We build transport systems for electronics factories and need a small driverless, tape-following tote carrier to sell within them. It takes one tote at a time from the store to the assembly benches, along magnetic tape on the floor. We set up the routes and station signals, and our fitters must be able to reach and replace any unit with ordinary hand tools.

Aisles are narrow and many stations are dead ends, so it must run equally well both ways and turn where it stands. People walk and work around it. Floors are indoor, dry and gently wavy. Its energy store is charged in place or exchanged from one side, with the tote left on top. After a fault, one person must be able to push the carrier away.

The maker is a general machinery factory that cuts, forms, joins, machines and finishes metal, with regular suppliers of castings, forgings, mouldings, extrusions, rubber, gears, springs and electronics.

| Target | Value |
|---|---|
| Yearly volume | 300 |
| Works cost | 4,500 euros each; tooling 20,000 in all |
| Payload | 50 kg, plus the tote |
| Tote | 600 x 400 x 300 mm, 3 kg, flat base |
| Tote base above floor | 500 mm at most |
| Plan size | 1000 x 500 mm at most |
| Empty mass | 110 kg at most |
| Speed, laden | 40 m/min or more |
| Ramps | 3 degrees |
| Floor waves under one wheel | 8 mm up or down |
| Tightest tape bend | 300 mm radius |
| Supply | 24 V, 260 W rated |
| Running time, laden and moving | 6 h |
| Stop from full speed, ramps included | 500 mm at most |
| Heaviest lift when exchanging energy | 15 kg |
| Hand leaning on an opened cover | 200 N |
| Standard | ISO 3691-4 |

**Design reasoning**

**What the wheels must do**

I calculate with 145 kg laden: 92 kg of vehicle, 3 kg of tote and 50 kg of payload. A 3 degree ramp then asks 145 x 9.81 x sin 3° = 74 N. Rolling at an assumed 2% adds 28 N, so two driven wheels need 51 N each.

**Turning on the spot without losing grip**

One steered drive wheel at an end would need about 60 degrees of lock on a 300 mm bend with a 520 mm wheelbase, and would handle differently in reverse. Two driven wheels amidships, steered by their speed difference, behave alike both ways. Four swivel castors keep the deck level.

That makes six floor contacts. Driven wheels bolted rigidly to the chassis would hang free over an 8 mm dip. Each wheel therefore has its own 8 mm steel arm, hinged 172 mm from the axle, with 10 mm of travel up and down.

A coil spring presses with 108 N at 287 mm from the hinge, which gives 108 x 287 / 172 = 180 N at the wheel; the arm's weight brings it to about 240 N. The range is 169 N in full droop to 311 N fully up. At a friction of 0.5 even the drooping wheel grips with 84 N, above the 51 N needed.

The castors carry 1422 - 480 = 942 N. If two took it all, each would have 471 N against a rating of 736 N.

**Fitting two motors between the wheels**

A 100 W motor at 3000 rpm through 30:1 turns a 150 mm wheel at 100 rpm, or 47 m/min. At 80% efficiency it gives 0.32 x 30 x 0.8 = 7.7 N m, rated 7.6 N m, or 101 N at the tread. That takes 5.5 A; to spare the supply, each driver is limited to 4 A continuous, which leaves about 73 N.

Each gearmotor with brake and encoder is 147 mm long. In line, two need 294 mm, but the arms stand 184 mm apart, and only 244 mm if the body grew to the full 500 mm. One motor therefore lies ahead of the axle and one behind, and both arms share their pieces. A 15:1 gearhead and a 28/56 spur pair bring the drive back to the wheel.

The wheel runs on two 6204 bearings on a 20 mm stub axle. At the arm's face the raised wheel's load gives 311 N x 50 mm / 785 mm³ = 20 MPa, and a sideways 156 N at the floor adds 156 x 75 / 785 = 15 MPa. The gears are hobbed and case-hardened 16MnCr5, in a grease box.

Each motor's 0.25 N m spring brake holds 7.5 N m at the wheel, or 100 N. In a stop the arm's lever takes 100 x 48 / 172 = 28 N off one wheel, which then grips with 106 N, so a much stronger brake would only skid.

**Energy that one person can lift**

The mass limit leaves room for lead-acid, and the cost aim chooses it over lithium. Two 12 V, 33 Ah blocks of 9.6 kg replace one 19 kg pack and stay under the 15 kg lift. About 560 of their 792 Wh is usable; at an estimated 90 W that is 6.2 h.

On the pan beside the drive opening, the same way round, the batteries' middle would lie about 250 mm from the axle. On a shelf over the drive it is 138 mm, and the tote's base still comes to only 430 mm.

A lid above would mean unloading the tote, so a door in the left wall drops outward. With 200 N on its rim, each stay's pin takes 200 x 193 / 65 / 2 = 297 N.

**Noticing people at both ends**

Each end has an obstacle scanner and a sprung bumper. The scanner's long stop field reaches 600 mm past the bumper, since a stop down a ramp takes about 450 mm. Its warning fields reach 750 and 1350 mm. The bumper moves 14 mm against 23 to 56 N, and its safety switches are off after 3.5 mm. At 0.1 m/s the carrier needs an estimated 9 mm more, which fits the 10.5 mm left. Down a 3 degree ramp it would need about 12 mm, so there it may creep at only 0.08 m/s. The safety relay still allows 0.1 m/s on the short stop field, so that threshold must come down. Steel stops on the pan take the bar before it reaches its acetal guides.

A configurable safety relay opens the motor contactor, both drivers' torque enable and the brake feed together. With the main switch off, a sprung key releases the brakes for pushing.

**A body without press tools**

Moulded or pressed noses would need large tools, and the two ends differ. At 300 a year and 20,000 euros for all tooling, I roll and fold them from 1.5 mm DC01. This allows curvature in one direction only, and asks for a 2 mm flat between the 600 mm bow and each folded corner.

- Pan, walls, door, brackets and trays are laser-cut and folded. The 3 mm pan is stiffened by welded 25 x 25 x 2 tube, sawn and drilled.
- Axles, pins, posts and aluminium hubs are turned. The arm forks' pin seats are reamed in line after folding.
- The treads are TPU moulded onto the hubs, which needs one small mould.
- Bumpers are sawn from EPDM profile; mats and pads are cut with steel-rule dies.
- Castors, gearmotors, drivers, scanners, tape sensors, relay, controls, latch and fasteners are bought.

**Wiring, building and servicing**

The controller's signals from the front nose run inside the left wall; the leads of the main switch, the stop button and the reset button run on the right. Motor leads hang in free loops between arm and shelf, so suspension travel doesn't pull them. Gearmotors have keyed plugs.

The frame is welded and coated first. Each arm is finished on the bench with its spring drawn in by a long stop screw, then goes up from below on two dowels, two fork screws and one post screw. Castors, sensors and bumpers follow, then battery tray, electrical plate, walls, noses and deck. The post screws lie under the tray and the plate, so a fitter who removes a whole drive arm must first take off body panels and these shelves. That is the price of the low, short layout.

**Against the brief**

The changes required here before release aren't in the model yet; above all, it has no hand release on the brakes.

- Volume: suits the chosen processes.
- Cost and tooling: not costed; both have to be priced against 4,500 and 20,000 euros before release. Lead-acid, folded noses and shared drive pieces serve them.
- Payload: wheel and castor loads have reserve; the loaded deck is to be tested.
- Tote: met; the mat is 675 x 400 mm. Its base is at 430 mm, of 500 allowed: met.
- Plan size: 896 x 446 mm over bumpers, deck edge and latch, within 1000 x 500: met.
- Mass: budget 83 kg, 92 kg in my sums; to be weighed.
- Speed: 47 m/min at rated motor speed, against 40: met.
- Ramp: 51 N needed, about 73 N at the drivers' continuous limit. In droop, where the drive's own pull takes another 17 N off the wheel, the grip is 76 N: met.
- Floor waves: travel is 10 mm, but the gear box stands only 14 mm above the floor. An 8 mm dip leaves its far corner about 3 mm. To be tested. A sharp 8 mm step would ask about 370 N of the leading castors, more than the drive's continuous 146 N. Whether the floors have such steps must be asked of the buyer; if so, the steps have to be levelled or ramped, as castor wheels large enough to climb them at that pull wouldn't fit under the pan.
- Tape bend: 206 mm ahead of the axle the tape moves 82 mm aside, and the sensor's case ends at 82.5 mm, its outermost points sooner. No reserve; to be tested, and before release a sensor with more reach or a place nearer the axle has to be found.
- Supply: 24 V is met. The nameplates add up to about 250 W, but two drivers at 5.5 A would draw 264 W before the controls. At their limit of 4 A continuous it is 2 x 4 x 24 = 192 W, plus 2.2 x 24 = 53 W for the controls and brakes. Even with a converter of only 80% that makes 192 + 53 / 0.8 = 258 W: met. That leaves about 73 N at each tread for the ramp's 51 N.
- Running time: 6.2 h estimated; to be tested. The 3% in hand goes as the batteries age, so their capacity late in life has to be worked out.
- Stop: an estimated 300 mm on the level. Down a ramp, 200 N of braking less 74 N of slope stretches it to about 450 mm. To be tested; routes should slow the carrier on descents. A stop field of 450 mm would leave nothing over; 600 mm leaves 150 mm, which the ramp test has to confirm. An ordinary halt from 0.3 m/s takes about 105 mm of the 150 mm between the inner warning field and the stop field, so it doesn't trip the safety relay. The price of the long fields is that the carrier halts sooner for things left in the aisle.
- Lift: 9.6 kg plus short leads, under 15 kg: met.
- Charging in place: through a socket in the right wall: met.
- Pushing away after a fault: 28 N of rolling on the level or 102 N up a 3 degree ramp, plus the drag of the back-driven gearmotors; to be tested. The brake release needs battery power, so with a dead battery this is missed. Before the carrier is released, both brakes must get a sprung hand release that is worked from outside; its room and cost have to be worked out.
- Hand on the open door: to be tested.
- Replacing any unit with hand tools: possible, but a drive arm is slow to reach; the time is to be tested.
- ISO 3691-4: to be assessed. The bumper alone protects only up to 0.1 m/s on the level; above that the scanners must act. Their data give no performance level; PL d has to be confirmed. Nothing watches the flanks that swing out when it turns on the spot: side sensing must be added before release.

design.py (build123d, millimetres) builds the pieces and their assembly, and ends with product, the parts list, where each made piece names the folder of its shop programs. Its other words: bodies: what moves as one, the first standing still; joins: how the copies of a body hold; joints: a tree, each at 0 in the pose drawn; stops: copies that meet at the end of a range; couples: gears, screws, belts and cables; rolls: how it runs on the floor; springs: their two ends; cables: drawn only; order: each copy with the way it comes from, and how far; show: about six seconds of the product at work; along: threaded on before the wire is fixed; carries: the load of its use; yearly: how many are made in a year; spec: the ratings, loads, sizes and flows of such a product; drives: what moves each axis; tools: tool points with their payload; tolerances: datums, sizes and fits that matter, by piece. Part 1 of 4:

FILE: design.py
"""Tape-guided tote carrier: differential drive on two sprung arms, four castors, 24 V, 50 kg payload."""

import math

from build123d import *


# The screen is at -x and the battery door at -y. What stands at both ends or on both sides
# is drawn for the front or the left, and turned half round for the other.

# Pan, walls, bows, door, deck, drive cheeks, bumper bars and ties are too long to tumble: their blanks are brushed on both sides
EDGE_BREAK = 0.3  # on their cut edges
SHORT_EDGE = 10  # holes, shorter edges and the ends of hidden flanges are brushed too, and drawn square

# Chassis pan
PAN_L, WIDTH = 802, 440
PAN_BOTTOM, PAN_TOP, PAN_T = 30, 111, 3
PAN_UNDER = PAN_TOP - PAN_T
APRON_BOTTOM = 78  # the end aprons stop above the bumpers
DRIVE_BAY, WHEEL_BAY = (304, 300), (156, 352)  # openings for the drive
CABLE_BUSH_X, GROMMET_D = 272, 30
ANTENNA_AT, ANTENNA_HOLE = (368, 70), 12.5  # in the recess under the rear nose
DOWEL, DOWEL_FLANGE = (4, 8), (5.5, 1)  # ISO 13918 UT pins, stud-welded under the pan through a template
DOWEL_HOLE, DOWEL_MOUTH = 4.2, 7.6  # the mouth leads the pin in and clears its flange

# Castors
CASTOR_X, CASTOR_Y = 260, 142
CASTOR_D, CASTOR_W, CASTOR_H, CASTOR_TRAIL = 75, 25, 100, 30
CASTOR_CAMBER = 3  # a crowned tread swivels on a spot, not on a line
CASTOR_PLATE, CASTOR_T = (77, 67), 2.5
CASTOR_HOLES = (61.5, 51.5)  # four-hole plate of a 75 mm swivel castor; it lies across the vehicle
PAD_INSIDE, PAD_T = (40, 45), PAN_UNDER - CASTOR_H  # from the swivel inward; outward the pad reaches under the frame's post
CASTOR_TIP_D = 10  # room in the pan for the screws' tips

# Body
SKIN = 1.5
BODY_L, BODY_TOP = 682, 428
WALL_TOP = 425
WALL_FOOT, WALL_HEAD, WALL_RETURN = 21.5, 47, 20  # flanges; the foot and the returns keep 5 or more from the frame's tubes, for its beads and its tolerance
WALL_SCREWS, WALL_SCREW_Y, WALL_HOLE = (-230, 0, 230), 207, 5
SCANNER_GAP = 84
DECK_T, DECK_LIP, DECK_GAP, DECK_END_GAP = 2, 11, 0.5, 0.75
DECK_TOP = WALL_TOP + DECK_T
DECK_SCREWS = (-240, -80, 80, 240)  # under the tote
MAT_T, MAT_L, MAT_W, MAT_R, MAT_HOLE = 3, 675, 400, 3, 12
SOCKET_AT = (40, 300)  # x and z in the right wall

# Frame of square tube
TUBE, TUBE_T, TUBE_R = 25, 2, 3
FRAME_L, RAIL_Y, POST_INSET = 678, 180, 5
END_TUBE_X = (FRAME_L - TUBE) / 2
POST_X = END_TUBE_X - POST_INSET
CROSS_L = 2 * RAIL_Y - TUBE
RIVET_NUT_HOLE, RIVET_NUT_HEAD, RIVET_NUT_L, RIVET_NUT_THREAD = 7, (10, 1), 12, 5.5  # M5
SHELF_Z = 199  # underside of the battery tray and the electrical plate; the tray's floor lies above the open door's heel
MID_RAIL_TOP, TOP_RAIL_TOP = SHELF_Z - RIVET_NUT_HEAD[1], WALL_TOP - SKIN - RIVET_NUT_HEAD[1]  # the sheets are clamped on the nuts' heads
BEARER_X, BEARER_Z = 110, WALL_TOP - TUBE / 2
VENT_D = 4

# Noses
NOSE_TIP, NOSE_BOTTOM, BOW_R = 403, 160, 600
CORNER_R = 13.5
CORNER_FLAT = 2  # flat between the rolled bow and the folded corner
NOSE_EDGE = BODY_L / 2 + 0.6
BOW_CENTRE = BOW_R - NOSE_TIP
CAP_FLANGE, CAP_FLANGE_W, NOSE_SCREW_Y = 26, 300, 120
NOSE_SCREW_DROP = BODY_TOP - BEARER_Z
NOSE_HOLE, NOSE_KEY_D = 6.6, 11  # play to set the seams; the way in for the screw's head
TAB_Z, TAB_SCREW_X = 301, 347  # the screw stands on the flat behind the corner's radius
TAB, TAB_T, TAB_HOLE = (10.5, 20), 5, 4.2
BUTTON_X, BUTTON_PITCH, BUTTON_HOLE = 371, 35, 19.2
RELEASE_Y, RELEASE_TURN = 70, 90  # the brake release's key switch, beside the second stop button on the rear lid
LIGHT_Z, LIGHT_H, LIGHT_FROM_Y, LIGHT_TO_X = 320, 12, 137, 346
LIGHT_BRIDGE = 3  # holds the slot's edges in line between the bow and the corner
LENS_AT, LENS_TURN, LENS_T, LENS_START = (-363, -166), 20, 15, 42
LAMP_BOARD, LAMP_SCREW_PITCH, LED_ROOM, LENS_THREAD = (76, 14), 66, (54, 3), 7.5
BOARD_T = 1.6

# Control panel: u runs across it and v up its face from its lowest point
PANEL_W, PANEL_H, PANEL_LEAN = 238, 172, 15
PANEL_FOOT, WINDOW_TOP = 184, 354
CHEEK_START = 70
SCREEN_AT, SCREEN, SCREEN_CUT, SCREEN_GLASS = (0, 105), (128, 102), (119, 93), (95, 54)  # 4.3 inch touch panel
SCREEN_BEVEL, SCREEN_LAMP_AT, SCREEN_LAMP_D = 2.5, (-24, 41), 4
STOP_AT, SWITCH_AT, PILOT_AT = (92, 113), (-92, 87), (-92, 134)
TOUCH_CLAMPS = 60
CONTROL_HOLE, CONTROL_NOTCH, PILOT_HOLE = 22.3, (3.2, 13), 16.3  # IEC 60947-5 control units
SWITCH_PLATE, SWITCH_HOLES, SWITCH_SHAFT_HOLE = 48, 36, 10
SWITCH_PLATE_T, SWITCH_FACE, SWITCH_FACE_T, SWITCH_SEAT = 5, 45, 1, 1.5

# Battery door
DOOR_X, DOOR_W, DOOR_SILL, DOOR_H, DOOR_GAP = -138, 266, 195, 203, 1.5
DOOR_SILL_GAP = 2  # the lower edge dips as the door opens
DOOR_FLANGE, PIVOT_IN, PIVOT_UP, PIVOT_D = 18, 10, 10, 5
DOOR_FRAME_W, DOOR_FRAME_T, DOOR_HEAD, JAMB, JAMB_FOOT = 20, 2, 16, 14, 76
DOOR_SWING = 97  # the latch then lies below the tray's floor, and the door's face is still clear of the sill
STAY_R, STAY_RIM, STAY_SLOT, STAY_HEEL = 65, 11, 5.6, 6  # a slotted quadrant on each side; 200 N on the open door's rim put 300 N on each stay's pin
STAY_LEAN, STAY_HAUNCH = 12, 140  # the pin stands in a web of the jamb, so that the slot leaves the door's flange whole
DOOR_WASHER, WAVE_T, WAVE_ROOM = (10, 5.3, 1), 0.5, 0.9  # the wave washer stays sprung between the coated jamb and door
JAMB_GAP = WAVE_ROOM + DOOR_WASHER[2]  # behind the wall, the jambs stand back from the seam
PIVOT_HOLE, PIVOT_HEAD, PIVOT_GRIP, PIVOT_L = 5.3, (9, 1.5), DOOR_FRAME_T + JAMB_GAP + SKIN + DOOR_WASHER[2], 9
CLIP_GROOVE, CLIP = (3.2, 0.7), (7, 0.6)  # DIN 6799
LATCH, LATCH_Z, KEY_OFF = (124, 40), 353, 32
LATCH_CUT, LATCH_DEPTH, LATCH_SCREWS, LATCH_PLAY = (112, 30), 17, (-42, -12), 0.4
TONGUE_BACK, TONGUE_REACH = LATCH_DEPTH + 2, 54

# Bumpers
BUMPER_L, BUMPER_H, BUMPER_Z, BUMPER_TIP, BUMPER_NOSE_R = 428, 42, 55, 448, 15
BUMPER_ROOT, BUMPER_WALL, BUMPER_CAP_T = 399, 4, 3
BAR_T, BAR_H = 6, 40
BUMPER_TRAVEL = 14
GUSSET_X, GUSSET_YS = BUMPER_ROOT - BAR_T - BUMPER_TRAVEL, (52, 205)  # the bar bottoms on four welded stops, 1 ahead of its guides
GUSSET_HEAD, GUSSET_FOOT, GUSSET_T = 40, 12, 3
BLOCK_X, BLOCK_Y = 363, 182
BLOCK, BLOCK_BOTTOM = 30, 34
PIN_D, PIN_PLAY, PIN_Z = 10, 0.2, 46
PIN_SLOT = 12.5  # the guides are wider than high, so that a blow on one corner can push the bar askew
PIN_L = BUMPER_ROOT - BAR_T - BLOCK_X + BLOCK / 2
RETURN_Z, POCKET_D, POCKET_DEPTH = 65, 11, 23
RETURN_WIRE, RETURN_D, RETURN_COILS, RETURN_FREE = 1, 10, 12, 48
RETURN_L = PIN_L - BLOCK + POCKET_DEPTH
BLOCK_DOWEL = 10  # two dowels on a diagonal, so far each way from the screw, keep the block square
TIE_T, TIE_H, FLAG_W, FLAG_TOP = 3, 20, 20, 98
PROXIMITY, PROXIMITY_Z, PROXIMITY_HOLES, PROXIMITY_HOLE_X = (40, 26, 12), 91, 16, 367
FLAG_GAP = 2.5  # the safety switch is surely on to 3.2 and surely off from 6, after 3.5 of the bumper's travel
PROXIMITY_X = BLOCK_X - BLOCK / 2 + FLAG_GAP + PROXIMITY[0] / 2

# Drive
WHEEL_D, WHEEL_W, TRACK, TREAD_T = 150, 40, 300, 6
TREAD_RIB, TREAD_RIB_PITCH, TREAD_PEG, TREAD_PEGS = (4, 2), 24, (5, 5), 12  # width and depth of what keys the tread into the rim
AXLE_Z = WHEEL_D / 2
MODULE, PINION_TEETH, GEAR_TEETH, BACKLASH = 2, 28, 56, 0.1
CENTRES = MODULE * (PINION_TEETH + GEAR_TEETH) / 2
GEAR_Y, GEAR_W, PINION_W = 104, 16, 18
SPIGOT_D, HUB_PAD_D, GEAR_PCD, GEAR_SCREWS = 60, 92, 77, 6
BEARING_BORE, BEARING_OD, BEARING_W = 20, 47, 14  # 6204-2RS
CIRCLIP_T, CIRCLIP_GROOVE = 1.75, (49.5, 1.85)  # DIN 472 for a 47 bore
BEARING_Y, HUB_LIP, HUB_LIP_D = 110, 3, 41
HUB_L = (TRACK + WHEEL_W) / 2 - GEAR_Y
OUTER_BEARING_Y = GEAR_Y + HUB_L - HUB_LIP - BEARING_W
CHEEK_Y, CHEEK_T, CHEEK_H = 92, 8, 90
AXLE_HEAD, AXLE_PLAY, AXLE_L = (28, 4), 0.01, OUTER_BEARING_Y + BEARING_W - CHEEK_Y - 0.5
SPACER_D, SPACER_BORE, END_WASHER = 27, 20.2, (28, 3)
COLLAR_L, SPACER_L = BEARING_Y - CHEEK_Y - CHEEK_T, OUTER_BEARING_Y - BEARING_Y - BEARING_W
MOTOR_SQUARE, MOTOR_PCD, MOTOR_BOSS, SHAFT_D, SHAFT_OFF = 80, 94, 34, 15, 13  # 80 mm gearbox flange
GEARBOX_L, MOTOR_L, BRAKE_L, ENCODER_L, GEARBOX_RATIO = 45, 57, 25, 20, 15
MOTOR_X = CENTRES + SHAFT_OFF
MOTOR_HOLES = MOTOR_PCD / math.sqrt(2)
KEY_W, KEY_L, KEY_DEPTH, KEYWAY_TO = 5, 12, 3, 9.8  # DIN 6885 for a 15 shaft
GUARD_R, GUARD_END = 61, 140
COVER_Z, COVER_H, COVER_GAP, COVER_SCREW_Z, COVER_SCREW_PITCH = 27.5, 21, 1, 13, 90
PRESS, AXLE_PRESS = 0.02, 0.035  # interference of the arms' pins and the bearings in the hubs; of the axles in the cheeks

# Suspension: each wheel has its own arm, with the pin beyond the motor and a spring at the other end
ARM_X, ARM_Z = 172, 48
BOSS_D, BOSS_WALL, BOSS_L, BOSS_Y = 25, 4, 120, 56
BUSH_BORE, BUSH_OD, BUSH_L, BUSH_FLANGE = 12, 18, 12, (24, 3)
BUSH_OVER = 0.04  # sold to r7, for an H7 bore
BUSH_SEAT = BUSH_L - BUSH_FLANGE[1] + 1
FORK_W, FORK_T, FORK_PLAY = 30, 5, 0.5
FORK_SCREW_PITCH, FORK_DOWEL_PITCH = 64, 94
FORK_L = BOSS_L + 2 * (BUSH_FLANGE[1] + FORK_PLAY + FORK_T)
ARM_PIN_PLAY, ARM_PIN_HEAD, ARM_PIN_L = 0.04, (16, 3), FORK_L + 5
ARM_GROOVE, ARM_CLIP, ARM_GROOVE_Z = (9, 1.15), (18.5, 1.1), FORK_L + 0.5  # DIN 6799
GUIDE_X, GUIDE_Y = 115, 125
LUG_W, LUG_T, LUG_TOP, LUG_HOLE, LUG_TONGUE = 40, 8, 68, 20, 20
WELD_PLAY = 0.2  # of the boss and the lug's tongue in the cheek
GUIDE_D, GUIDE_STEM, GUIDE_COLLAR, GUIDE_TRAVEL = 28, 14, (40, 3), 17.5
BUFFER, BUFFER_BORE, STOP_WASHER, STOP_SCREW_L = (GUIDE_D, 3), 13, (30, 1.5), 35  # the long stop screw draws the spring in on the bench
ARM_SWING = round(math.degrees(math.atan(GUIDE_TRAVEL / (ARM_X + GUIDE_X + GUIDE_D / 2))), 2)  # 10 up and 10 down at the wheel
GUIDE_SHOULDER, GUIDE_BOTTOM, GUIDE_TOP = LUG_TOP + GUIDE_TRAVEL + BUFFER[1], LUG_TOP - LUG_T - GUIDE_TRAVEL - BUFFER[1], SHELF_Z - TUBE
SPRING_WIRE, SPRING_D, SPRING_COILS, SPRING_FREE = 3, 38, 7.5, 145  # 108 N as fitted; with the arm's weight, 240 N on the wheel
# Springs and brakes are matched. Each brake gives 100 N at the tread, and the wheel that braking unloads grips down to a friction of 0.5.
# Empty, a stop pitches the vehicle with 42 N m at most, and 69 N m would lift its rear castors. Laden, a slope of 3 degrees asks 37 N of each brake.
SPRING_L = GUIDE_TOP - GUIDE_COLLAR[1] - LUG_TOP

# Sensors
SCANNER, SCANNER_X, SCANNER_BULGE = (52, 75, 47), 359, 10
SCANNER_CASE_SCREWS, SCANNER_CASE_Z = ((0, 5), (11, 7)), 16  # place along its side, and head
SCANNER_HOLES = 50
TAPE_SENSOR, TAG_READER = (25, 165, 30), (50, 80, 30)
SCANNER_GLANDS = [(SCANNER[0] / 2, s * 20, 23) for s in (-1, 1, 0)]  # stop outputs; supply and warning fields; field select
TAPE_PLUG, TAG_GLAND = (-12, -62, 15), (-40, 8, 15)
SENSOR_Z, SENSOR_HOLES = 40, 56
TAPE_BRACKET_X, TAG_BRACKET_X = 219, 312  # the tape sensors lie near enough to the axle to follow a bend of 300 radius
BRACKET_W, BRACKET_FOOT, BRACKET_HOLE, BRACKET_T = 80, 24, 15, 2

# Batteries and electrics
SHELF_T, SHELF_W = 2, 390
SHELF_TOP = SHELF_Z + SHELF_T
BATTERY, TERMINAL_AT, TERMINAL_H, TERMINAL_THREAD = (195, 130, 160), (72, 40), 8, 11
BATTERY_GRIP, BATTERY_GRIP_Y = (70, 18, 14), -45
POLE_CAP, POLE_CAP_REACH, POLE_LUG_T, POLE_LEAD_Z = (24, 20), 20, 2, 3.5  # width and height; from the post to the lead's outlet
CONNECTOR, CONNECTOR_LAP, CONNECTOR_POLES, CONNECTOR_HOLES = (16, 37, 81), 15, 16, (19, 22)  # a mated pair of 50 A battery connectors
CONNECTOR_Z, CONNECTOR_TAB = 82, (44, 72)
TRAY_W, TRAY_SIDE, TRAY_SIDE_L = 203, 25, 300
TRAY_SCREWS, TRAY_EAR = 216, (236, 35)  # the screws' heads stand outside the batteries' way
STRAP_W, STRAP_FOOT, STRAP_SCREW_Y, STRAP_SLOT, BACKSTOP_W = 30, 34, 152, 4, 194
FOAM, FOAM_R, FOAM_T, FOAM_SQUEEZE = 25, 3, 10, 3  # the minus leads pass under the strap
STRAP_UNDER = BATTERY[2] + FOAM_T - FOAM_SQUEEZE
PLATE_X, PLATE_L, PLATE_SCREWS = 145, 318, 260
PLATE_NOTCH = (12, 66)  # for the door's rear stay
DIN_X, DIN_L, DIN_SCREWS = 38, 330, 296
RADIO_AT, RADIO_RAIL_L, RADIO_SCREWS = (276, 126), 50, 36  # the radio has a short rail of its own, near the antenna
DRIVER, DRIVER_X, DRIVER_Y, DRIVER_HOLES = (75, 118, 34), 160, 104, (50, 108)
CONTROLLER, CONTROLLER_X, CORNER_HOLES, MIDDLE_HOLES, STANDOFF_H = (100, 160), 250, (88, 148), 64, 8
PLATE_GROMMETS = (82, 0), (148, 0), (235, -120)  # safety, motor and signal cables
SOUNDER_AT = (226, 125)  # it faces down, and sounds through the drive's opening
PORT_X, PORT_PITCH = 42, 14.5
PORTS = (("tag reader", "touch panel", "radio", "front tape", "rear tape", "left driver", "right driver", "safety relay", "supply"),
         ("buttons", "front scanner", "rear scanner", "pilot lamp", "front left lamp", "front right lamp", "rear left lamp", "rear right lamp", "sounder"))
PORT_AT = {name: (side * PORT_X, (k - 4) * PORT_PITCH) for side, row in zip((-1, 1), PORTS) for k, name in enumerate(row)}  # on the controller board
GLAND_D, GLAND_L = 12, 8  # the scanners' and the tag reader's leads are moulded in
M12_PLUG, M8_PLUG = 16, 10  # across the nuts of the keyed, angled plugs, IEC 61076-2
WAY_PITCH, SHOULDER = 8, 12  # terminals of the rail units
DIN_UNITS = {  # place along the rail, width, length, height
    "Fuse holder": (120, 70, 80, 60), "Contactor": (61, 45, 78, 80), "Terminal block": (6, 62, 50, 42), "Safety relay": (-60, 68, 96, 105),
    "Converter": (-112, 35, 90, 55), "Brake terminal": (-147, 33, 72, 46), "Radio": (0, 25, 84, 70)}
TWO_TIERS = (-1, -2, 2, 1)  # four clamps a way
RELEASE_FEED, RELAY_FEED, BRAKE_PLUS, BRAKE_MINUS = -1.5, -0.5, 0.5, 1.5  # the brake terminal's ways, each one conductor
TIE_BASE, TIE_STRAP, TIE_OFF = (19, 4), (3.6, 1.2), 7.5  # adhesive mount, cable tie, and from the mount's face to a flat bundle
LEFT_LANE_Y, RIGHT_LANE_Y, RIGHT_LANE_Z = -RAIL_Y - TUBE / 2 - TIE_OFF, 174, SHELF_TOP + TIE_OFF  # signals run inside the left wall, power on the right
SIGNAL_LEVELS, SIGNAL_TOPS, LANE_PITCH = (122, 8), 240, 6  # the lowest and how many; the lowest over the controller

# Tote
TOTE, TOTE_X, TOTE_BAND, TOTE_RIBS, TOTE_END_RIBS = (600, 400, 300), -5, 46, (75, 175, 275), (125, 170)
TOTE_WALL = 3

CLEARANCE = {3: 3.4, 4: 4.5, 5: 5.5, 6: 6.6, 8: 9}
CLINCH = {3: (6.3, 1.5, 4.2), 4: (7.9, 2, 5.4), 5: (8.7, 2, 6.4), 6: (11, 4, 8.7)}  # body, height, hole
X, Y, Z = Vector(1, 0, 0), Vector(0, 1, 0), Vector(0, 0, 1)
LOW = (Align.CENTER, Align.CENTER, Align.MIN)
SIDES = (-1, 1)
LEAN = math.radians(PANEL_LEAN)


# Features that many pieces share. Each works on the part that is being built.

def block(x0, x1, y0, y1, z0, z1, mode=Mode.ADD):
    with Locations(((x0 + x1) / 2, (y0 + y1) / 2, (z0 + z1) / 2)):
        Box(abs(x1 - x0), abs(y1 - y0), abs(z1 - z0), mode=mode)


def rod(d, z0, z1, x=0, y=0, mode=Mode.ADD):
    with Locations((x, y, (z0 + z1) / 2)):
        Cylinder(d / 2, abs(z1 - z0), mode=mode)


def drill(points, along, d, depth):
    """Holes that start at the points and run along a direction."""
    with Locations(*[at(p, along) for p in points]):
        Cylinder(d / 2, depth, align=LOW, mode=Mode.SUBTRACT)


def countersink(points, along, screw):
    """Seats for ISO 10642 heads."""
    with Locations(*[at(p, along) for p in points]):
        Cone(1.12 * screw + 0.1, screw / 2, 0.62 * screw + 0.1, align=LOW, mode=Mode.SUBTRACT)


def dowel_holes(points, depth):
    """Holes for the pan's dowels, down from the points."""
    drill(points, -Z, DOWEL_HOLE, depth)
    with Locations(*[at(p, -Z) for p in points]):
        Cone(DOWEL_MOUTH / 2, DOWEL_HOLE / 2, (DOWEL_MOUTH - DOWEL_HOLE) / 2, align=LOW, mode=Mode.SUBTRACT)


def turned(profile):
    """A body of revolution about z through (radius, z) points."""
    with BuildSketch(Plane.XZ) as section:
        with BuildLine():
            Polyline(*profile, close=True)
        make_face()
    revolve(section.sketch, axis=Axis.Z)


def flange(start, end, out, up, height, t, ears=0, relief=False):
    """A square bend of inner radius t and its flange. start to end is the outer corner; the sheet runs out into it and
    is folded up. ears lengthen the flat part at both ends; relief frees a flange that ends inside the sheet's edge."""
    start, run = Vector(start), Vector(end) - Vector(start)
    way, bend = run.normalized(), 2 * t
    if relief:
        with BuildSketch(Plane(start, way, up)) as notch:
            inward = -1 if up.cross(way).dot(out) > 0 else 1
            with Locations((run.length / 2, 0)):
                Rectangle(run.length, 2 * bend)
            with Locations((-0.6 * t, inward * t), (run.length + 0.6 * t, inward * t)):
                SlotOverall(5 * t, 1.2 * t, rotation=90)
        extrude(notch.sketch, amount=t, dir=up, mode=Mode.SUBTRACT)
    with BuildSketch(Plane(start, out, out.cross(up))) as corner:
        with Locations((-bend, bend)):
            Circle(bend)
            Circle(t, mode=Mode.SUBTRACT)
            Rectangle(bend, bend, align=(Align.MIN, Align.MAX), mode=Mode.INTERSECT)
    extrude(corner.sketch, amount=run.length, dir=way)
    with BuildSketch(Plane(start - way * ears, out, out.cross(up))) as flat:
        with Locations((0, bend)):
            Rectangle(t, height - bend, align=(Align.MAX, Align.MIN))
    extrude(flat.sketch, amount=run.length + 2 * ears, dir=way)


def break_edges(sheet, size, over=SHORT_EDGE):
    """Chamfers a sheet's cut edges that are over so long. A size of 0 leaves them as the laser does."""
    if size:
        normals = {}
        for face in sheet.faces():
            for edge in face.edges().filter_by(lambda e: e.length > over and not e.is_closed):
                normals.setdefault(edge, []).append(face.normal_at(edge @ 0.5))
        chamfer([edge for edge, ways in normals.items() if ways[0].dot(ways[-1]) < 0.9], size)


def at(point, z_dir=Z, x_dir=None):
    """The place of a piece whose origin lies at the point and whose z points that way."""
    return Location(Plane(point, x_dir or (Y if abs(Vector(z_dir).X) > 0.9 else X), z_dir))


def grid(dx, dy, z=0, x=0, y=0):
    """The corners of a rectangle, or the ends of a line if one side is 0."""
    return [(x + i * dx / 2, y + j * dy / 2, z) for i in (SIDES if dx else (0,)) for j in (SIDES if dy else (0,))]


def both(*places):
    """The places, and the same turned half round the vehicle's middle."""
    return [turn * place for turn in (Location(), Rot(0, 0, 180)) for place in places]


# Chassis and frame

BRACKET_PLACES = [*both(at((-TAPE_BRACKET_X, 0, PAN_UNDER), Z, -X)), at((-TAG_BRACKET_X, 0, PAN_UNDER), Z, -X)]
BRACKET_HOLES = [(place * Pos(BRACKET_HOLE, s * SENSOR_HOLES / 2, 0)).position for place in BRACKET_PLACES for s in SIDES]
WALL_HOLES = [(x, s * WALL_SCREW_Y, PAN_UNDER) for x in WALL_SCREWS for s in SIDES]
CASTOR_SCREWS = grid(*CASTOR_HOLES[::-1])
FORKS, FORK_SCREWS, FORK_DOWELS = both(Pos(ARM_X, -BOSS_Y, PAN_UNDER)), grid(0, FORK_SCREW_PITCH), grid(0, FORK_DOWEL_PITCH)


def make_chassis_pan(edge_break=EDGE_BREAK):
    x, y, bend = PAN_L / 2, WIDTH / 2, 2 * PAN_T
    with BuildPart() as pan:
        with BuildSketch(Plane.XY.offset(PAN_UNDER)):
            with BuildSketch(mode=Mode.PRIVATE) as bay:
                RectangleRounded(*DRIVE_BAY, 12)
                RectangleRounded(*WHEEL_BAY, 12)
            Rectangle(PAN_L - 2 * bend, WIDTH - 2 * bend)
            add(bay.sketch, mode=Mode.SUBTRACT)
        extrude(amount=PAN_T)
        for s in SIDES:  # the corners are welded shut and ground smooth
            flange((bend - x, s * y, PAN_TOP), (x - bend, s * y, PAN_TOP), Y * s, -Z, PAN_TOP - PAN_BOTTOM, PAN_T, ears=bend)
            flange((s * x, bend - y, PAN_TOP), (s * x, y - bend, PAN_TOP), X * s, -Z, PAN_TOP - APRON_BOTTOM, PAN_T, ears=PAN_T - 0.2)
        drill(WALL_HOLES, Z, WALL_HOLE, PAN_T)
        drill(grid(2 * SCANNER_X, SCANNER_HOLES, PAN_UNDER), Z, CLEARANCE[4], PAN_T)
        drill(grid(2 * BLOCK_X, 2 * BLOCK_Y, PAN_UNDER), Z, CLEARANCE[6], PAN_T)
        drill([(fork * Pos(p)).position for fork in FORKS for p in FORK_SCREWS], Z, CLEARANCE[6], PAN_T)
        drill(grid(2 * CABLE_BUSH_X, 0, PAN_UNDER), Z, GROMMET_D, PAN_T)
        drill([(*ANTENNA_AT, PAN_UNDER)], Z, ANTENNA_HOLE, PAN_T)
        drill(BRACKET_HOLES, Z, CLINCH[4][2], PAN_T)
        drill([Vector(p) + hole for p in grid(2 * CASTOR_X, 2 * CASTOR_Y, PAN_UNDER) for hole in CASTOR_SCREWS], Z, CASTOR_TIP_D, PAN_T)
        break_edges(pan, edge_break)
    return pan.part


def make_castor_pad():
    """The origin is on the swivel's axis, and x and y point outward; it is turned over for the other hand."""
    with BuildPart() as pad:
        block(-PAD_INSIDE[0], POST_X + TUBE / 2 - CASTOR_X, -PAD_INSIDE[1], RAIL_Y + TUBE / 2 - CASTOR_Y, -PAD_T / 2, PAD_T / 2)
        fillet(pad.edges().filter_by(Axis.Z), 6)
        drill([(x, y, -PAD_T / 2) for x, y, _ in CASTOR_SCREWS], Z, 8, PAD_T)
    return pad.part


def tube(length):
    """Square tube along x, its middle at the origin."""
    with BuildSketch(Plane.YZ) as section:
        RectangleRounded(TUBE, TUBE, TUBE_R)
        RectangleRounded(TUBE - 2 * TUBE_T, TUBE - 2 * TUBE_T, TUBE_R - TUBE_T, mode=Mode.SUBTRACT)
    extrude(section.sketch, amount=length / 2, both=True)


POST_L, STRUT_L, MID_RAIL_L = TOP_RAIL_TOP - TUBE - PAN_TOP, MID_RAIL_TOP - TUBE - PAN_TOP, 2 * POST_X - TUBE
SHELF_SCREWS = [x for x, _, _ in grid(TRAY_SCREWS, 0, x=DOOR_X) + grid(PLATE_SCREWS, 0, x=PLATE_X)]
KEY_ACCESS_D = 15


def vented_tube(length):
    with BuildPart() as piece:
        tube(length)
        drill([(0, 0, TUBE / 2)], -Z, VENT_D, TUBE_T)
    return piece.part


def make_frame_post():
    return vented_tube(POST_L)


def make_rail_strut():
    return vented_tube(STRUT_L)


def make_cross_tube():
    return vented_tube(CROSS_L)


def make_top_rail():
    with BuildPart() as rail:
        tube(FRAME_L)
        drill([(x, 0, TUBE / 2) for x in DECK_SCREWS], -Z, RIVET_NUT_HOLE, TUBE_T)
    return rail.part


def make_mid_rail():
    with BuildPart() as rail:
        tube(MID_RAIL_L)
        drill([(x, 0, TUBE / 2) for x in SHELF_SCREWS], -Z, RIVET_NUT_HOLE, TUBE_T)
    return rail.part


def make_end_tube():
    """The nose's screws pass the inner wall and clamp the outer one, at +y."""
    with BuildPart() as cross:
        tube(CROSS_L)
        drill(grid(2 * NOSE_SCREW_Y, 0, y=-TUBE / 2), Y, NOSE_KEY_D, TUBE_T)
        drill(grid(2 * NOSE_SCREW_Y, 0, y=TUBE / 2), -Y, NOSE_HOLE, TUBE_T)
    return cross.part


def make_spring_tube():
    with BuildPart() as cross:
        tube(CROSS_L)
        drill([(-GUIDE_Y, 0, TUBE / 2)], -Z, KEY_ACCESS_D, TUBE_T)
        drill([(-GUIDE_Y, 0, -TUBE / 2)], Z, CLEARANCE[8], TUBE_T)
    return cross.part


FORK_TUBE_HOLES = grid(FORK_SCREW_PITCH, 0, TUBE / 2, x=-BOSS_Y)


def make_fork_tube():
    """It stiffens the pan over an arm's fork, whose screws pass its upper wall and clamp the lower one."""
    with BuildPart() as cross:
        tube(CROSS_L)
        drill(FORK_TUBE_HOLES, -Z, KEY_ACCESS_D, TUBE_T)
        drill(FORK_TUBE_HOLES, -Z, CLEARANCE[6], TUBE)
    return cross.part


# Walls, door and deck

def wall():
    """The left wall. Its lower returns close the recesses under the noses, up to the scanners."""
    x, y, bend = BODY_L / 2, -WIDTH / 2, 2 * SKIN
    low, high = PAN_TOP + bend, WALL_TOP - bend
    block(bend - x, x - bend, y, y + SKIN, low, high)
    flange((bend - x, y, PAN_TOP), (x - bend, y, PAN_TOP), -Z, Y, WALL_FOOT, SKIN)
    flange((bend - x, y, WALL_TOP), (x - bend, y, WALL_TOP), Z, Y, WALL_HEAD, SKIN)
    for s in SIDES:
        flange((s * x, y, low), (s * x, y, high), X * s, Y, WALL_RETURN, SKIN)
        block(s * x, s * (x - SKIN), y + bend, -SCANNER_GAP / 2, PAN_TOP + 0.3, NOSE_BOTTOM - 0.3)
    drill([(wx, -WALL_SCREW_Y, PAN_TOP) for wx in WALL_SCREWS], Z, CLINCH[4][2], SKIN)
    drill([(dx, -RAIL_Y, WALL_TOP) for dx in DECK_SCREWS], -Z, CLEARANCE[6], SKIN)  # smaller than the rivet nuts' heads


def make_left_wall(edge_break=EDGE_BREAK):
    with BuildPart() as left:
        wall()
        with BuildSketch(Plane.XZ.offset(WIDTH / 2)):
            with Locations((DOOR_X, DOOR_SILL - DOOR_SILL_GAP)):
                RectangleRounded(DOOR_W + 2 * DOOR_GAP, DOOR_SILL_GAP + DOOR_H + DOOR_GAP, 1, align=(Align.CENTER, Align.MIN))
        extrude(amount=-SKIN, mode=Mode.SUBTRACT)
        break_edges(left, edge_break, over=WALL_HEAD)
    return left.part


def make_right_wall(edge_break=EDGE_BREAK):
    with BuildPart() as right:
        wall()
        drill([(-SOCKET_AT[0], -WIDTH / 2, SOCKET_AT[1])], Y, CONTROL_HOLE, SKIN)
        break_edges(right, edge_break, over=WALL_HEAD)
    return right.part


def make_nose_tab():
    with BuildPart() as tab:
        block(-TAB[0], 0, 0, TAB_T, -TAB[1] / 2, TAB[1] / 2)
        fillet(tab.edges().filter_by(Axis.Y).group_by(Axis.X)[0], 3)
        drill([(BODY_L / 2 - TAB_SCREW_X, 0, 0)], Y, 3, TAB_T)
    return tab.part


def about_pivot(r, angle):
    """A point of the door's side, so far from the pivot and so many degrees inward from upright."""
    return Vector(PIVOT_IN, PIVOT_UP) + Vector(0, r).rotate(Axis.Z, -angle)


STAY_PIN = about_pivot(STAY_R, STAY_LEAN)
PIVOT_HOLES, STAY_HOLES = (grid(DOOR_W + 2 * JAMB_GAP, 0, pin.Y, y=pin.X) for pin in (about_pivot(0, 0), STAY_PIN))


def make_door_frame():
    """Its origin is the door's: the middle of the sill, on the outer face. The head's return is the latch's strike;
    the jambs carry the stays' pull to the wall's foot and head, and are deepest at the stays' pins."""
    t, inner, head = DOOR_FRAME_T, DOOR_W / 2 + JAMB_GAP, DOOR_H + DOOR_GAP
    edge, jamb_top, strike = SKIN + JAMB, head - 2, inner - DOOR_FRAME_W
    with BuildSketch() as web:
        Polygon((edge, -PIVOT_UP), *[STAY_PIN + Vector(STAY_RIM, s * STAY_RIM) for s in SIDES], (edge, jamb_top), align=None)
        fillet(web.vertices().group_by(Axis.X)[-1], STAY_RIM)
    with BuildPart() as frame:
        block(-inner - DOOR_FRAME_W, inner + DOOR_FRAME_W, SKIN, SKIN + t, -JAMB_FOOT, DOOR_H + DOOR_FRAME_W)
        block(-inner - 2 * t, inner + 2 * t, SKIN, SKIN + t, -JAMB_FOOT, head + 2 * t, Mode.SUBTRACT)
        fillet(frame.edges().filter_by(Axis.Y).filter_by_position(Axis.Z, 0, 2 * DOOR_H), 5)
        flange((-strike, SKIN, head), (strike, SKIN, head), -Z, Y, TONGUE_BACK - LATCH_PLAY - SKIN, t)
        for s, pivot, stay in zip(SIDES, PIVOT_HOLES, STAY_HOLES):
            flange((s * inner, SKIN, -JAMB_FOOT), (s * inner, SKIN, jamb_top), X * -s, Y, JAMB, t)
            extrude(Plane.YZ.offset(s * inner) * web.sketch, amount=t, dir=X * s)
            drill([pivot, stay], X * s, PIVOT_HOLE, t)
    return frame.part


def stay_outline():
    """The quadrant that widens a side flange. Shut, its heel lies over the mid rail and its tip hangs behind it."""
    outer, inner, end = STAY_R + STAY_RIM, STAY_R - STAY_RIM, STAY_LEAN + DOOR_SWING
    with BuildSketch() as quadrant:
        with BuildLine():
            rim = ThreePointArc(*[about_pivot(outer, angle) for angle in (end / 2, 90, end)])
            tip = TangentArc(rim @ 1, about_pivot(inner, end), tangent=rim % 1)
            Polyline(tip @ 1, ((tip @ 1).X, STAY_HEEL), (DOOR_FLANGE, STAY_HEEL), (DOOR_FLANGE, STAY_HAUNCH), rim @ 0)
        make_face()
    return quadrant.sketch


def stay_slot():
    """Its ends meet the pin in the jamb when the door is shut and when it is fully open."""
    play = math.degrees((STAY_SLOT - PIVOT_D) / 2 / STAY_R)
    with BuildSketch() as slot:
        with BuildLine():
            path = ThreePointArc(*[about_pivot(STAY_R, STAY_LEAN + angle) for angle in (play, DOOR_SWING / 2, DOOR_SWING - play)])
        SlotArc(path, STAY_SLOT)
    return slot.sketch


def make_door(edge_break=EDGE_BREAK):
    x, bend, quadrant, slot = DOOR_W / 2, 2 * SKIN, stay_outline(), stay_slot()
    with BuildPart() as door:
        with BuildSketch(Plane.XZ):
            Rectangle(DOOR_W - 2 * bend, DOOR_H - bend, align=(Align.CENTER, Align.MIN))
            with Locations((0, LATCH_Z - DOOR_SILL)):
                SlotOverall(*LATCH_CUT, mode=Mode.SUBTRACT)
        extrude(amount=-SKIN)
        flange((bend - x, 0, DOOR_H), (x - bend, 0, DOOR_H), Z, Y, DOOR_HEAD, SKIN)
        for s in SIDES:
            flange((s * x, 0, 0), (s * x, 0, DOOR_H - bend), X * s, Y, DOOR_FLANGE, SKIN)
            extrude(Plane.YZ.offset(s * x) * quadrant, amount=SKIN, dir=X * -s)
            extrude(Plane.YZ.offset(s * x) * slot, amount=SKIN, dir=X * -s, mode=Mode.SUBTRACT)
            drill([(s * x, PIVOT_IN, PIVOT_UP)], X * -s, PIVOT_HOLE, SKIN)
        break_edges(door, edge_break, over=DOOR_FLANGE)
    return door.part


def make_door_pin():
    r, groove = PIVOT_D / 2, CLIP_GROOVE[0] / 2
    with BuildPart() as pin:
        turned([(0, -PIVOT_HEAD[1]), (PIVOT_HEAD[0] / 2, -PIVOT_HEAD[1]), (PIVOT_HEAD[0] / 2, 0), (r, 0), (r, PIVOT_GRIP), (groove, PIVOT_GRIP),
                (groove, PIVOT_GRIP + CLIP_GROOVE[1]), (r, PIVOT_GRIP + CLIP_GROOVE[1]), (r, PIVOT_L - 0.5), (r - 0.5, PIVOT_L), (0, PIVOT_L)])
    return pin.part


DECK_L = FRAME_L - 2 * DECK_END_GAP
DECK_HOLES = [(x, s * RAIL_Y, 0) for s in SIDES for x in DECK_SCREWS]


def make_deck(edge_break=EDGE_BREAK):
    y = WIDTH / 2 + DECK_GAP + DECK_T
    with BuildPart() as deck:
        block(-DECK_L / 2, DECK_L / 2, 2 * DECK_T - y, y - 2 * DECK_T, -DECK_T, 0)
        for s in SIDES:
            flange((-DECK_L / 2, s * y, 0), (DECK_L / 2, s * y, 0), Y * s, -Z, DECK_LIP, DECK_T)
        drill(DECK_HOLES, -Z, CLEARANCE[5], DECK_T)
        break_edges(deck, edge_break)
    return deck.part


def make_deck_mat():
    with BuildPart() as mat:
        with BuildSketch():
            RectangleRounded(MAT_L, MAT_W, MAT_R)
        extrude(amount=MAT_T)
        drill(DECK_HOLES, Z, MAT_HOLE, MAT_T)
    return mat.part


# Noses

BOW_ANGLE = math.asin((WIDTH / 2 - CORNER_R) / math.hypot(BOW_R - CORNER_R, CORNER_FLAT)) - math.atan(CORNER_FLAT / (BOW_R - CORNER_R))
BOW_INNER = BOW_R - SKIN


def nose_plan(inset):
    """The front nose from above, so far inside its outer face."""
    out, along = Vector(-math.cos(BOW_ANGLE), math.sin(BOW_ANGLE)), Vector(math.sin(BOW_ANGLE), math.cos(BOW_ANGLE))
    bow_end = Vector(BOW_CENTRE, 0) + out * (BOW_R - inset)
    corner_start = bow_end + along * CORNER_FLAT
    corner_end = corner_start + (Y - out) * (CORNER_R - inset)
    edge = Vector(-NOSE_EDGE, corner_end.Y)
    flip = lambda p: Vector(p.X, -p.Y)
    with BuildSketch() as plan:
        with BuildLine():
            ThreePointArc(flip(bow_end), (inset - NOSE_TIP, 0), bow_end)
            Line(bow_end, corner_start)
            TangentArc(corner_start, corner_end, tangent=along)
            Polyline(corner_end, edge, flip(edge), flip(corner_end))
            TangentArc(flip(corner_start), flip(corner_end), tangent=flip(along))
            Line(flip(bow_end), flip(corner_start))
        make_face()
    return plan.sketch


def bow():
    with BuildSketch(Plane.XY.offset(NOSE_BOTTOM)) as skin:
        add(nose_plan(0))
        add(nose_plan(SKIN), mode=Mode.SUBTRACT)
    extrude(skin.sketch, amount=BODY_TOP - NOSE_BOTTOM, dir=Z)
    reach = BOW_R + 20
    spread = LIGHT_FROM_Y / math.sqrt(BOW_R**2 - LIGHT_FROM_Y**2)
    for s in SIDES:
        with BuildSketch(Plane.XY.offset(LIGHT_Z - LIGHT_H / 2)) as slot:
            Polygon((BOW_CENTRE - reach, s * reach * spread), (-LIGHT_TO_X, s * (BOW_CENTRE + LIGHT_TO_X) * spread),
                    (-LIGHT_TO_X, s * WIDTH), (BOW_CENTRE - reach, s * WIDTH), align=None)
            with Locations(Pos(BOW_CENTRE, 0) * Rot(0, 0, -s * math.degrees(BOW_ANGLE)) * Pos(-BOW_R, s * CORNER_FLAT / 2)):
                Rectangle(LIGHT_H, LIGHT_BRIDGE, mode=Mode.SUBTRACT)
        extrude(slot.sketch, amount=LIGHT_H, dir=Z, mode=Mode.SUBTRACT)
        drill([(-TAB_SCREW_X, s * WIDTH / 2, TAB_Z)], Y * -s, TAB_HOLE, SKIN)


def make_rear_bow(edge_break=EDGE_BREAK):
    with BuildPart() as rear:
        bow()
        break_edges(rear, edge_break)
    return rear.part


def make_front_bow(edge_break=EDGE_BREAK):
    reach, spread, rise = BOW_R + 20, math.tan(math.asin((PANEL_W / 2 - 0.5) / BOW_R)), BOW_INNER / math.tan(LEAN)
    with BuildPart() as window:  # its lower edge follows the line in which the leaning panel meets the bow
        with BuildSketch(Plane.XY.offset(WINDOW_TOP)):
            Polygon((BOW_CENTRE, 0), (BOW_CENTRE - reach, reach * spread), (BOW_CENTRE - reach, -reach * spread), align=None)
        extrude(amount=WINDOW_TOP - NOSE_BOTTOM, dir=-Z)
        with BuildSketch(Plane.YZ):
            with Locations((0, PANEL_FOOT + 1 + rise)):
                Ellipse(BOW_INNER, rise)
        extrude(amount=-reach, mode=Mode.INTERSECT)
    with BuildPart() as front:
        bow()
        add(window.part, mode=Mode.SUBTRACT)
        break_edges(front, edge_break)
    return front.part


def cap():
    """Lid or floor of a nose: the outer face is z = 0. The lid's flange is screwed to the frame's end tube, and the floor's stiffens its edge."""
    x = -FRAME_L / 2
    extrude(nose_plan(SKIN + 0.1), amount=SKIN, dir=-Z)
    flange((x, -CAP_FLANGE_W / 2, 0), (x, CAP_FLANGE_W / 2, 0), X, -Z, CAP_FLANGE, SKIN, relief=True)


NOSE_NUTS = grid(0, 2 * NOSE_SCREW_Y, -NOSE_SCREW_DROP, -FRAME_L / 2)
BUTTONS = [(-BUTTON_X, k * BUTTON_PITCH, 0) for k in (-1, 0, 1)]
REAR_STOP, RELEASE = (-BUTTON_X, 0, 0), (-BUTTON_X, RELEASE_Y, 0)


def make_nose_floor():
    with BuildPart() as floor:
        cap()
    return floor.part


def make_nose_cap():
    with BuildPart() as lid:
        cap()
        drill(NOSE_NUTS, -X, CLINCH[5][2], SKIN)
        drill([REAR_STOP, RELEASE], -Z, CONTROL_HOLE, SKIN)
        with Locations(RELEASE):  # the notch keeps the key switch from turning
            Box(*CONTROL_NOTCH, SKIN, align=(Align.CENTER, Align.MIN, Align.MAX), mode=Mode.SUBTRACT)
    return lid.part


def make_button_cap():
    with BuildPart() as lid:
        cap()
        drill(NOSE_NUTS, -X, CLINCH[5][2], SKIN)
        drill(BUTTONS, -Z, BUTTON_HOLE, SKIN)
    return lid.part


def panel_depth(u, v):
    """From the panel's face out to the inside of the bow."""
    return (v * math.sin(LEAN) - BOW_INNER + math.sqrt(BOW_INNER**2 - u**2)) / math.cos(LEAN)


def make_control_panel():
    u, flat, top, rise = PANEL_W / 2 + SKIN, PANEL_W / 2 - SKIN, PANEL_H - SKIN, BOW_INNER / math.sin(LEAN)
    deep = panel_depth(0, PANEL_H) + 2 * SKIN
    with BuildPart() as panel:
        with BuildSketch():
            Rectangle(2 * flat, top, align=(Align.CENTER, Align.MIN))
            with Locations((0, rise)):
                Ellipse(BOW_INNER, rise, mode=Mode.INTERSECT)
            with Locations(SCREEN_AT):
                RectangleRounded(*SCREEN_CUT, 1, mode=Mode.SUBTRACT)
            with Locations(STOP_AT):
                Circle(CONTROL_HOLE / 2, mode=Mode.SUBTRACT)
            with Locations(PILOT_AT):
                Circle(PILOT_HOLE / 2, mode=Mode.SUBTRACT)
            with Locations(SWITCH_AT):
                Circle(SWITCH_SHAFT_HOLE / 2, mode=Mode.SUBTRACT)
                with GridLocations(SWITCH_HOLES, SWITCH_HOLES, 2, 2):
                    Circle(CLEARANCE[4] / 2, mode=Mode.SUBTRACT)
        extrude(amount=-SKIN)
        for s in SIDES:  # cheeks, cut back to the bow
            flange((s * u, CHEEK_START, -SKIN), (s * u, top, -SKIN), X * s, Z, deep, SKIN)
            with BuildSketch(Plane.YZ.offset(s * u)):
                Polygon((CHEEK_START, panel_depth(u, CHEEK_START)), (top, panel_depth(u, top)), (top, deep), (CHEEK_START, deep), align=None)
            extrude(amount=SKIN, dir=X * -s, mode=Mode.SUBTRACT)
        flange((-flat, PANEL_H + SKIN, -SKIN), (flat, PANEL_H + SKIN, -SKIN), Y, Z, deep, SKIN)  # roof
        with BuildSketch(Plane.XZ.offset(-PANEL_H)):
            with BuildLine():
                edge = ThreePointArc(*[(k * flat, panel_depth(k * flat, PANEL_H) - 0.2) for k in (-1, 0, 1)])
                Polyline(edge @ 1, (flat, deep), (-flat, deep), edge @ 0)
            make_face()
        extrude(amount=SKIN, dir=Y, mode=Mode.SUBTRACT)
    return panel.part


LENS_FRAME = Location((*LENS_AT, 0), (0, 0, LENS_TURN + 90))  # x along the lamp board, y out through the lens


def make_lens():
    with BuildPart() as lens:
        with BuildSketch():
            add(nose_plan(SKIN + 0.1).moved(LENS_FRAME.inverse()))
            with Locations((LENS_START, 0)):
                Rectangle(3 * LENS_START, LENS_START, align=(Align.MAX, Align.MIN), mode=Mode.INTERSECT)
            RectangleRounded(LED_ROOM[0], 2 * LED_ROOM[1], 1.5, mode=Mode.SUBTRACT)
        extrude(amount=LENS_T / 2, both=True)
        drill(grid(LAMP_SCREW_PITCH, 0), Y, 3, LENS_THREAD)
    return lens.part


def make_lamp_board():
    with BuildPart() as board:
        Box(*LAMP_BOARD, BOARD_T, align=LOW)
        drill(grid(LAMP_SCREW_PITCH, 0), Z, 3.2, BOARD_T)
    return board.part


# Bumpers

def bumper_outline(inset):
    """x runs out from the bar and y is up: a short root, then tangents to the round nose."""
    root, half, centre, r = 10, BUMPER_H / 2 - inset, BUMPER_TIP - BUMPER_ROOT - BUMPER_NOSE_R, BUMPER_NOSE_R - inset
    slope = math.atan2(half, centre - root) - math.asin(r / math.hypot(half, centre - root))
    touch = (centre + r * math.sin(slope), r * math.cos(slope))
    with BuildSketch() as outline:
        with BuildLine():
            Polyline(touch, (root, half), (inset, half), (inset, -half), (root, -half), (touch[0], -touch[1]))
            ThreePointArc((touch[0], -touch[1]), (centre + r, 0), touch)
        make_face()
    return outline.sketch


PROFILE_L = BUMPER_L - 2 * BUMPER_CAP_T


def make_bumper_profile():
    with BuildPart() as profile:
        with BuildSketch():
            add(bumper_outline(0))
            add(bumper_outline(BUMPER_WALL), mode=Mode.SUBTRACT)
        extrude(amount=PROFILE_L / 2, both=True)
    return profile.part


def make_bumper_cap():
    with BuildPart() as end:
        extrude(bumper_outline(0), amount=BUMPER_CAP_T / 2, both=True)
    return end.part


BAR_HOLES = grid(2 * BLOCK_Y, 0, BAR_T, y=PIN_Z - BUMPER_Z)


def make_bumper_bar(edge_break=EDGE_BREAK):
    with BuildPart() as bar:
        with BuildSketch():
            RectangleRounded(BUMPER_L - 2, BAR_H, 2)
        extrude(amount=BAR_T)
        drill(BAR_HOLES, -Z, CLEARANCE[5], BAR_T)
        countersink(BAR_HOLES, -Z, 5)
        break_edges(bar, edge_break)
    return bar.part


def make_bumper_tie(edge_break=EDGE_BREAK):
    """The outward stop; its two flags stand before the safety switches until the bumper is pushed in."""
    with BuildPart() as tie:
        with BuildSketch() as outline:
            Rectangle(2 * BLOCK_Y + TIE_H, TIE_H)
            with Locations(*grid(2 * BLOCK_Y - BLOCK - PROXIMITY[2], 0)):
                Rectangle(FLAG_W, FLAG_TOP - PIN_Z, align=(Align.CENTER, Align.MIN))
            fillet(outline.vertices(), 3)
        extrude(amount=TIE_T)
        drill(grid(2 * BLOCK_Y, 0), Z, CLEARANCE[5], TIE_T)
        break_edges(tie, edge_break)
    return tie.part

def make_bumper_stop():
    """It hangs from the pan, at y = 0, and its upright edge takes the bar."""
    drop = PAN_UNDER - BUMPER_Z + BAR_H / 2
    with BuildPart() as stop:
        with BuildSketch() as outline:
            Polygon((0, 0), (0, -drop), (GUSSET_FOOT, -drop), (GUSSET_HEAD, 0), align=None)
            fillet(outline.vertices().group_by(Axis.Y)[0], 2)
        extrude(amount=GUSSET_T / 2, both=True)
    return stop.part


PIN_THREAD = 13


def make_bumper_pin():
    with BuildPart() as pin:
        rod(PIN_D - PIN_PLAY, 0, PIN_L)
        chamfer(pin.edges().filter_by(GeomType.CIRCLE), 0.5)
        drill([(0, 0, 0)], Z, 5, PIN_THREAD)
        drill([(0, 0, PIN_L)], -Z, 5, PIN_THREAD)
    return pin.part


BLOCK_THREAD, SWITCH_THREAD, DOWEL_DEPTH = 20, 10, DOWEL[1] + 1
BLOCK_DOWELS = [(s * BLOCK_DOWEL, s * BLOCK_DOWEL, PAN_UNDER) for s in SIDES]
SWITCH_SCREWS = [(BLOCK_X - PROXIMITY_HOLE_X, -BLOCK / 2, PROXIMITY_Z + s * PROXIMITY_HOLES / 2) for s in SIDES]


def make_bumper_block():
    with BuildPart() as guide:
        block(-BLOCK / 2, BLOCK / 2, -BLOCK / 2, BLOCK / 2, BLOCK_BOTTOM, PAN_UNDER)
        with BuildSketch(Plane.YZ):
            with Locations((0, PIN_Z)):
                SlotOverall(PIN_SLOT, PIN_D)
        extrude(amount=BLOCK / 2, both=True, mode=Mode.SUBTRACT)
        drill([(-BLOCK / 2, 0, RETURN_Z)], X, POCKET_D, POCKET_DEPTH)
        chamfer(guide.faces().sort_by(Axis.X)[0].inner_wires().edges(), 0.5)
        drill([(0, 0, PAN_UNDER)], -Z, 6, BLOCK_THREAD)
        dowel_holes(BLOCK_DOWELS, DOWEL_DEPTH)
        with Locations(*[at(Vector(p) - Z * DOWEL_DEPTH, -Z) for p in BLOCK_DOWELS]):  # the drill's point
            Cone(DOWEL_HOLE / 2, 0, 0.3 * DOWEL_HOLE, align=LOW, mode=Mode.SUBTRACT)
        for s in SIDES:  # from both sides, for either hand
            drill([(x, s * y, z) for x, y, z in SWITCH_SCREWS], Y * s, 3, SWITCH_THREAD)
    return guide.part


def ring(outer, bore, length, lead_in=0):
    with BuildPart() as piece:
        rod(outer, 0, length)
        rod(bore, 0, length, mode=Mode.SUBTRACT)
        if lead_in:
            chamfer(piece.edges().filter_by(GeomType.CIRCLE), lead_in)
    return piece.part


def make_bumper_spring():
    return ring(RETURN_D, RETURN_D - 2 * RETURN_WIRE, RETURN_L)


# Drive

MOTOR_SCREWS = grid(MOTOR_HOLES, MOTOR_HOLES, x=MOTOR_X)


def make_drive_cheek(edge_break=EDGE_BREAK):
    """The arm. The axle is at the origin, y is up and z points out toward the wheel."""
    tail, lug, waist, half = -GUIDE_X - LUG_W / 2 - 5, LUG_TOP - LUG_T / 2 - AXLE_Z, 30, CHEEK_H / 2
    end, pin, motor = ARM_X + BOSS_D / 2 + 5.5, ARM_Z - AXLE_Z, MOTOR_X - half
    with BuildPart() as cheek:
        with BuildSketch() as outline:
            Polygon((tail, lug - 15), (-waist, -waist), (waist, -waist), (motor, -half), (end, -half), (end, pin + 15), (GUARD_END + 5, 12),
                    (GUARD_END, half), (motor, half), (waist, waist), (-waist, waist), (tail, lug + 15), align=None)
            fillet(outline.vertices(), 6)
            with Locations((-GUIDE_X, lug)):
                Rectangle(LUG_TONGUE + WELD_PLAY, LUG_T + WELD_PLAY, mode=Mode.SUBTRACT)
        extrude(amount=CHEEK_T)
        drill([(0, 0, 0)], Z, BEARING_BORE, CHEEK_T)
        drill([(CENTRES, 0, 0)], Z, MOTOR_BOSS, CHEEK_T)
        chamfer(cheek.edges().filter_by(lambda e: e.is_closed).group_by(Axis.Z)[0], 0.5)
        drill([(ARM_X, pin, 0)], Z, BOSS_D + WELD_PLAY, CHEEK_T)
        drill(MOTOR_SCREWS, Z, CLEARANCE[6], CHEEK_T)
        break_edges(cheek, edge_break)
    return cheek.part


def make_spring_lug():
    """The origin is on the post's axis, on the face that seats the spring; the tongue goes through the cheek."""
    reach = GUIDE_Y - CHEEK_Y - CHEEK_T
    with BuildPart() as lug:
        with BuildSketch():
            Circle(LUG_W / 2)
            Rectangle(LUG_W, reach, align=(Align.CENTER, Align.MIN))
            Rectangle(LUG_TONGUE, reach + CHEEK_T, align=(Align.CENTER, Align.MIN))
            Circle(LUG_HOLE / 2, mode=Mode.SUBTRACT)
        extrude(amount=-LUG_T)
    return lug.part


def make_arm_boss():
    with BuildPart() as boss:
        rod(BOSS_D, -BOSS_L / 2, BOSS_L / 2)
        rod(BOSS_D - 2 * BOSS_WALL, -BOSS_L / 2, BOSS_L / 2, mode=Mode.SUBTRACT)
        for s in SIDES:
            drill([(0, 0, s * BOSS_L / 2)], Z * -s, BUSH_OD, BUSH_SEAT)
        chamfer(boss.edges().filter_by(lambda e: e.is_closed and abs(e.radius - BUSH_OD / 2) < 0.01 and abs(e.center().Z) > BOSS_L / 2 - 1), 0.5)
    return boss.part


FORK_DROP = PAN_UNDER - ARM_Z
FORK_HOLES = grid(0, FORK_L, -FORK_DROP)


def make_arm_fork():
    """It is bored, and takes its arm and pin, on the bench. Its web is then screwed under the pan, at z = 0, on two dowels."""
    x, y = FORK_W / 2, FORK_L / 2
    with BuildPart() as fork:
        block(-x, x, 2 * FORK_T - y, y - 2 * FORK_T, -FORK_T, 0)
        for s, hole in zip(SIDES, FORK_HOLES):
            flange((-x, s * y, 0), (x, s * y, 0), Y * s, -Z, FORK_DROP, FORK_T)
            with Locations(at(hole, Y * -s)):
                Cylinder(x, FORK_T, align=LOW)
            drill([hole], Y * -s, BUSH_BORE, FORK_T)
        chamfer(fork.edges().filter_by(lambda e: e.is_closed and abs(e.center().Y) > y - 1), 0.5)
        drill(FORK_SCREWS, -Z, CLINCH[6][2], FORK_T)
        dowel_holes(FORK_DOWELS, FORK_T)
    return fork.part


def make_arm_pin():
    """Its neck is pressed into the fork's inner leg, so that the bushes turn on it."""
    r, neck, head, groove = (BUSH_BORE - ARM_PIN_PLAY) / 2, (BUSH_BORE + PRESS) / 2, ARM_PIN_HEAD[0] / 2, ARM_GROOVE[0] / 2
    with BuildPart() as pin:
        turned([(0, -ARM_PIN_HEAD[1]), (head, -ARM_PIN_HEAD[1]), (head, 0), (neck, 0), (neck, FORK_T), (r, FORK_T), (r, ARM_GROOVE_Z), (groove, ARM_GROOVE_Z),
                (groove, ARM_GROOVE_Z + ARM_GROOVE[1]), (r, ARM_GROOVE_Z + ARM_GROOVE[1]), (r, ARM_PIN_L - 1), (r - 1, ARM_PIN_L), (0, ARM_PIN_L)])
    return pin.part


END_THREAD = 20


def make_axle():
    """A stub, pressed through the cheek; its end screw draws the head, the cheek and the bearings' inner rings together."""
    seat, neck, head = (BEARING_BORE - AXLE_PLAY) / 2, (BEARING_BORE + AXLE_PRESS) / 2, AXLE_HEAD[0] / 2
    with BuildPart() as axle:
        turned([(0, -AXLE_HEAD[1]), (head, -AXLE_HEAD[1]), (head, 0), (neck, 0), (neck, CHEEK_T), (seat, CHEEK_T), (seat, AXLE_L - 1), (seat - 1, AXLE_L), (0, AXLE_L)])
        drill([(0, 0, AXLE_L)], -Z, 8, END_THREAD)
    return axle.part


def make_axle_collar():
    return ring(SPACER_D, SPACER_BORE, COLLAR_L, 0.3)


def make_bearing_spacer():
    return ring(SPACER_D, SPACER_BORE, SPACER_L, 0.3)


def make_axle_washer():
    return ring(END_WASHER[0], CLEARANCE[8], END_WASHER[1])


GEAR_HOLES = [(GEAR_PCD / 2 * math.cos(k * math.tau / GEAR_SCREWS), GEAR_PCD / 2 * math.sin(k * math.tau / GEAR_SCREWS)) for k in range(GEAR_SCREWS)]
HUB_D, HUB_SEAT, HUB_THREAD, SPIGOT_PLAY = WHEEL_D - 2 * TREAD_T, BEARING_Y - GEAR_Y, 16, 0.04
RIM_MIDDLE = HUB_L - WHEEL_W / 2
PEG_WAYS = [X.rotate(Axis.Z, k * 360 / TREAD_PEGS) for k in range(TREAD_PEGS)]


def tread_keys(z, mode):
    """Two ribs hold the tread sideways in the rim, and a ring of pegs between them takes the torque."""
    with BuildSketch(Plane.XZ) as ribs:
        with Locations(*grid(0, TREAD_RIB_PITCH, x=HUB_D / 2, y=z)):
            Rectangle(2 * TREAD_RIB[1], TREAD_RIB[0])
    revolve(ribs.sketch, axis=Axis.Z, mode=mode)
    with Locations(*[at(way * (HUB_D / 2) + Z * z, way, Z) for way in PEG_WAYS]):
        Cylinder(TREAD_PEG[0] / 2, 2 * TREAD_PEG[1], mode=mode)


def make_wheel_hub():
    """z runs out from the gear's inner face. Both bearings go in from that side, between the lip and a circlip."""
    bore, spigot, rim, groove = (BEARING_OD - PRESS) / 2, (SPIGOT_D - SPIGOT_PLAY) / 2, HUB_D / 2, CIRCLIP_GROOVE[0] / 2
    with BuildPart() as hub:
        turned([(bore + 1, 0), (spigot - 1, 0), (spigot, 1), (spigot, GEAR_W), (HUB_PAD_D / 2, GEAR_W), (HUB_PAD_D / 2, HUB_L - WHEEL_W),
                (rim, HUB_L - WHEEL_W), (rim, HUB_L), (HUB_LIP_D / 2, HUB_L), (HUB_LIP_D / 2, HUB_L - HUB_LIP), (bore, HUB_L - HUB_LIP),
                (bore, HUB_SEAT), (groove, HUB_SEAT), (groove, HUB_SEAT - CIRCLIP_GROOVE[1]), (bore, HUB_SEAT - CIRCLIP_GROOVE[1]), (bore, 1)])
        drill([(x, y, GEAR_W) for x, y in GEAR_HOLES], Z, 6, HUB_THREAD)
        tread_keys(RIM_MIDDLE, Mode.SUBTRACT)
    return hub.part


def make_wheel_tread():
    r, half, crown = WHEEL_D / 2, WHEEL_W / 2, 0.5
    with BuildPart() as tread:
        turned([(HUB_D / 2, -half), (r - crown, -half), (r, 0), (r - crown, half), (HUB_D / 2, half)])
        fillet(tread.edges().filter_by(GeomType.CIRCLE).filter_by(lambda e: abs(e.radius - r + crown) < 0.01), 3)
        tread_keys(0, Mode.ADD)
    return tread.part
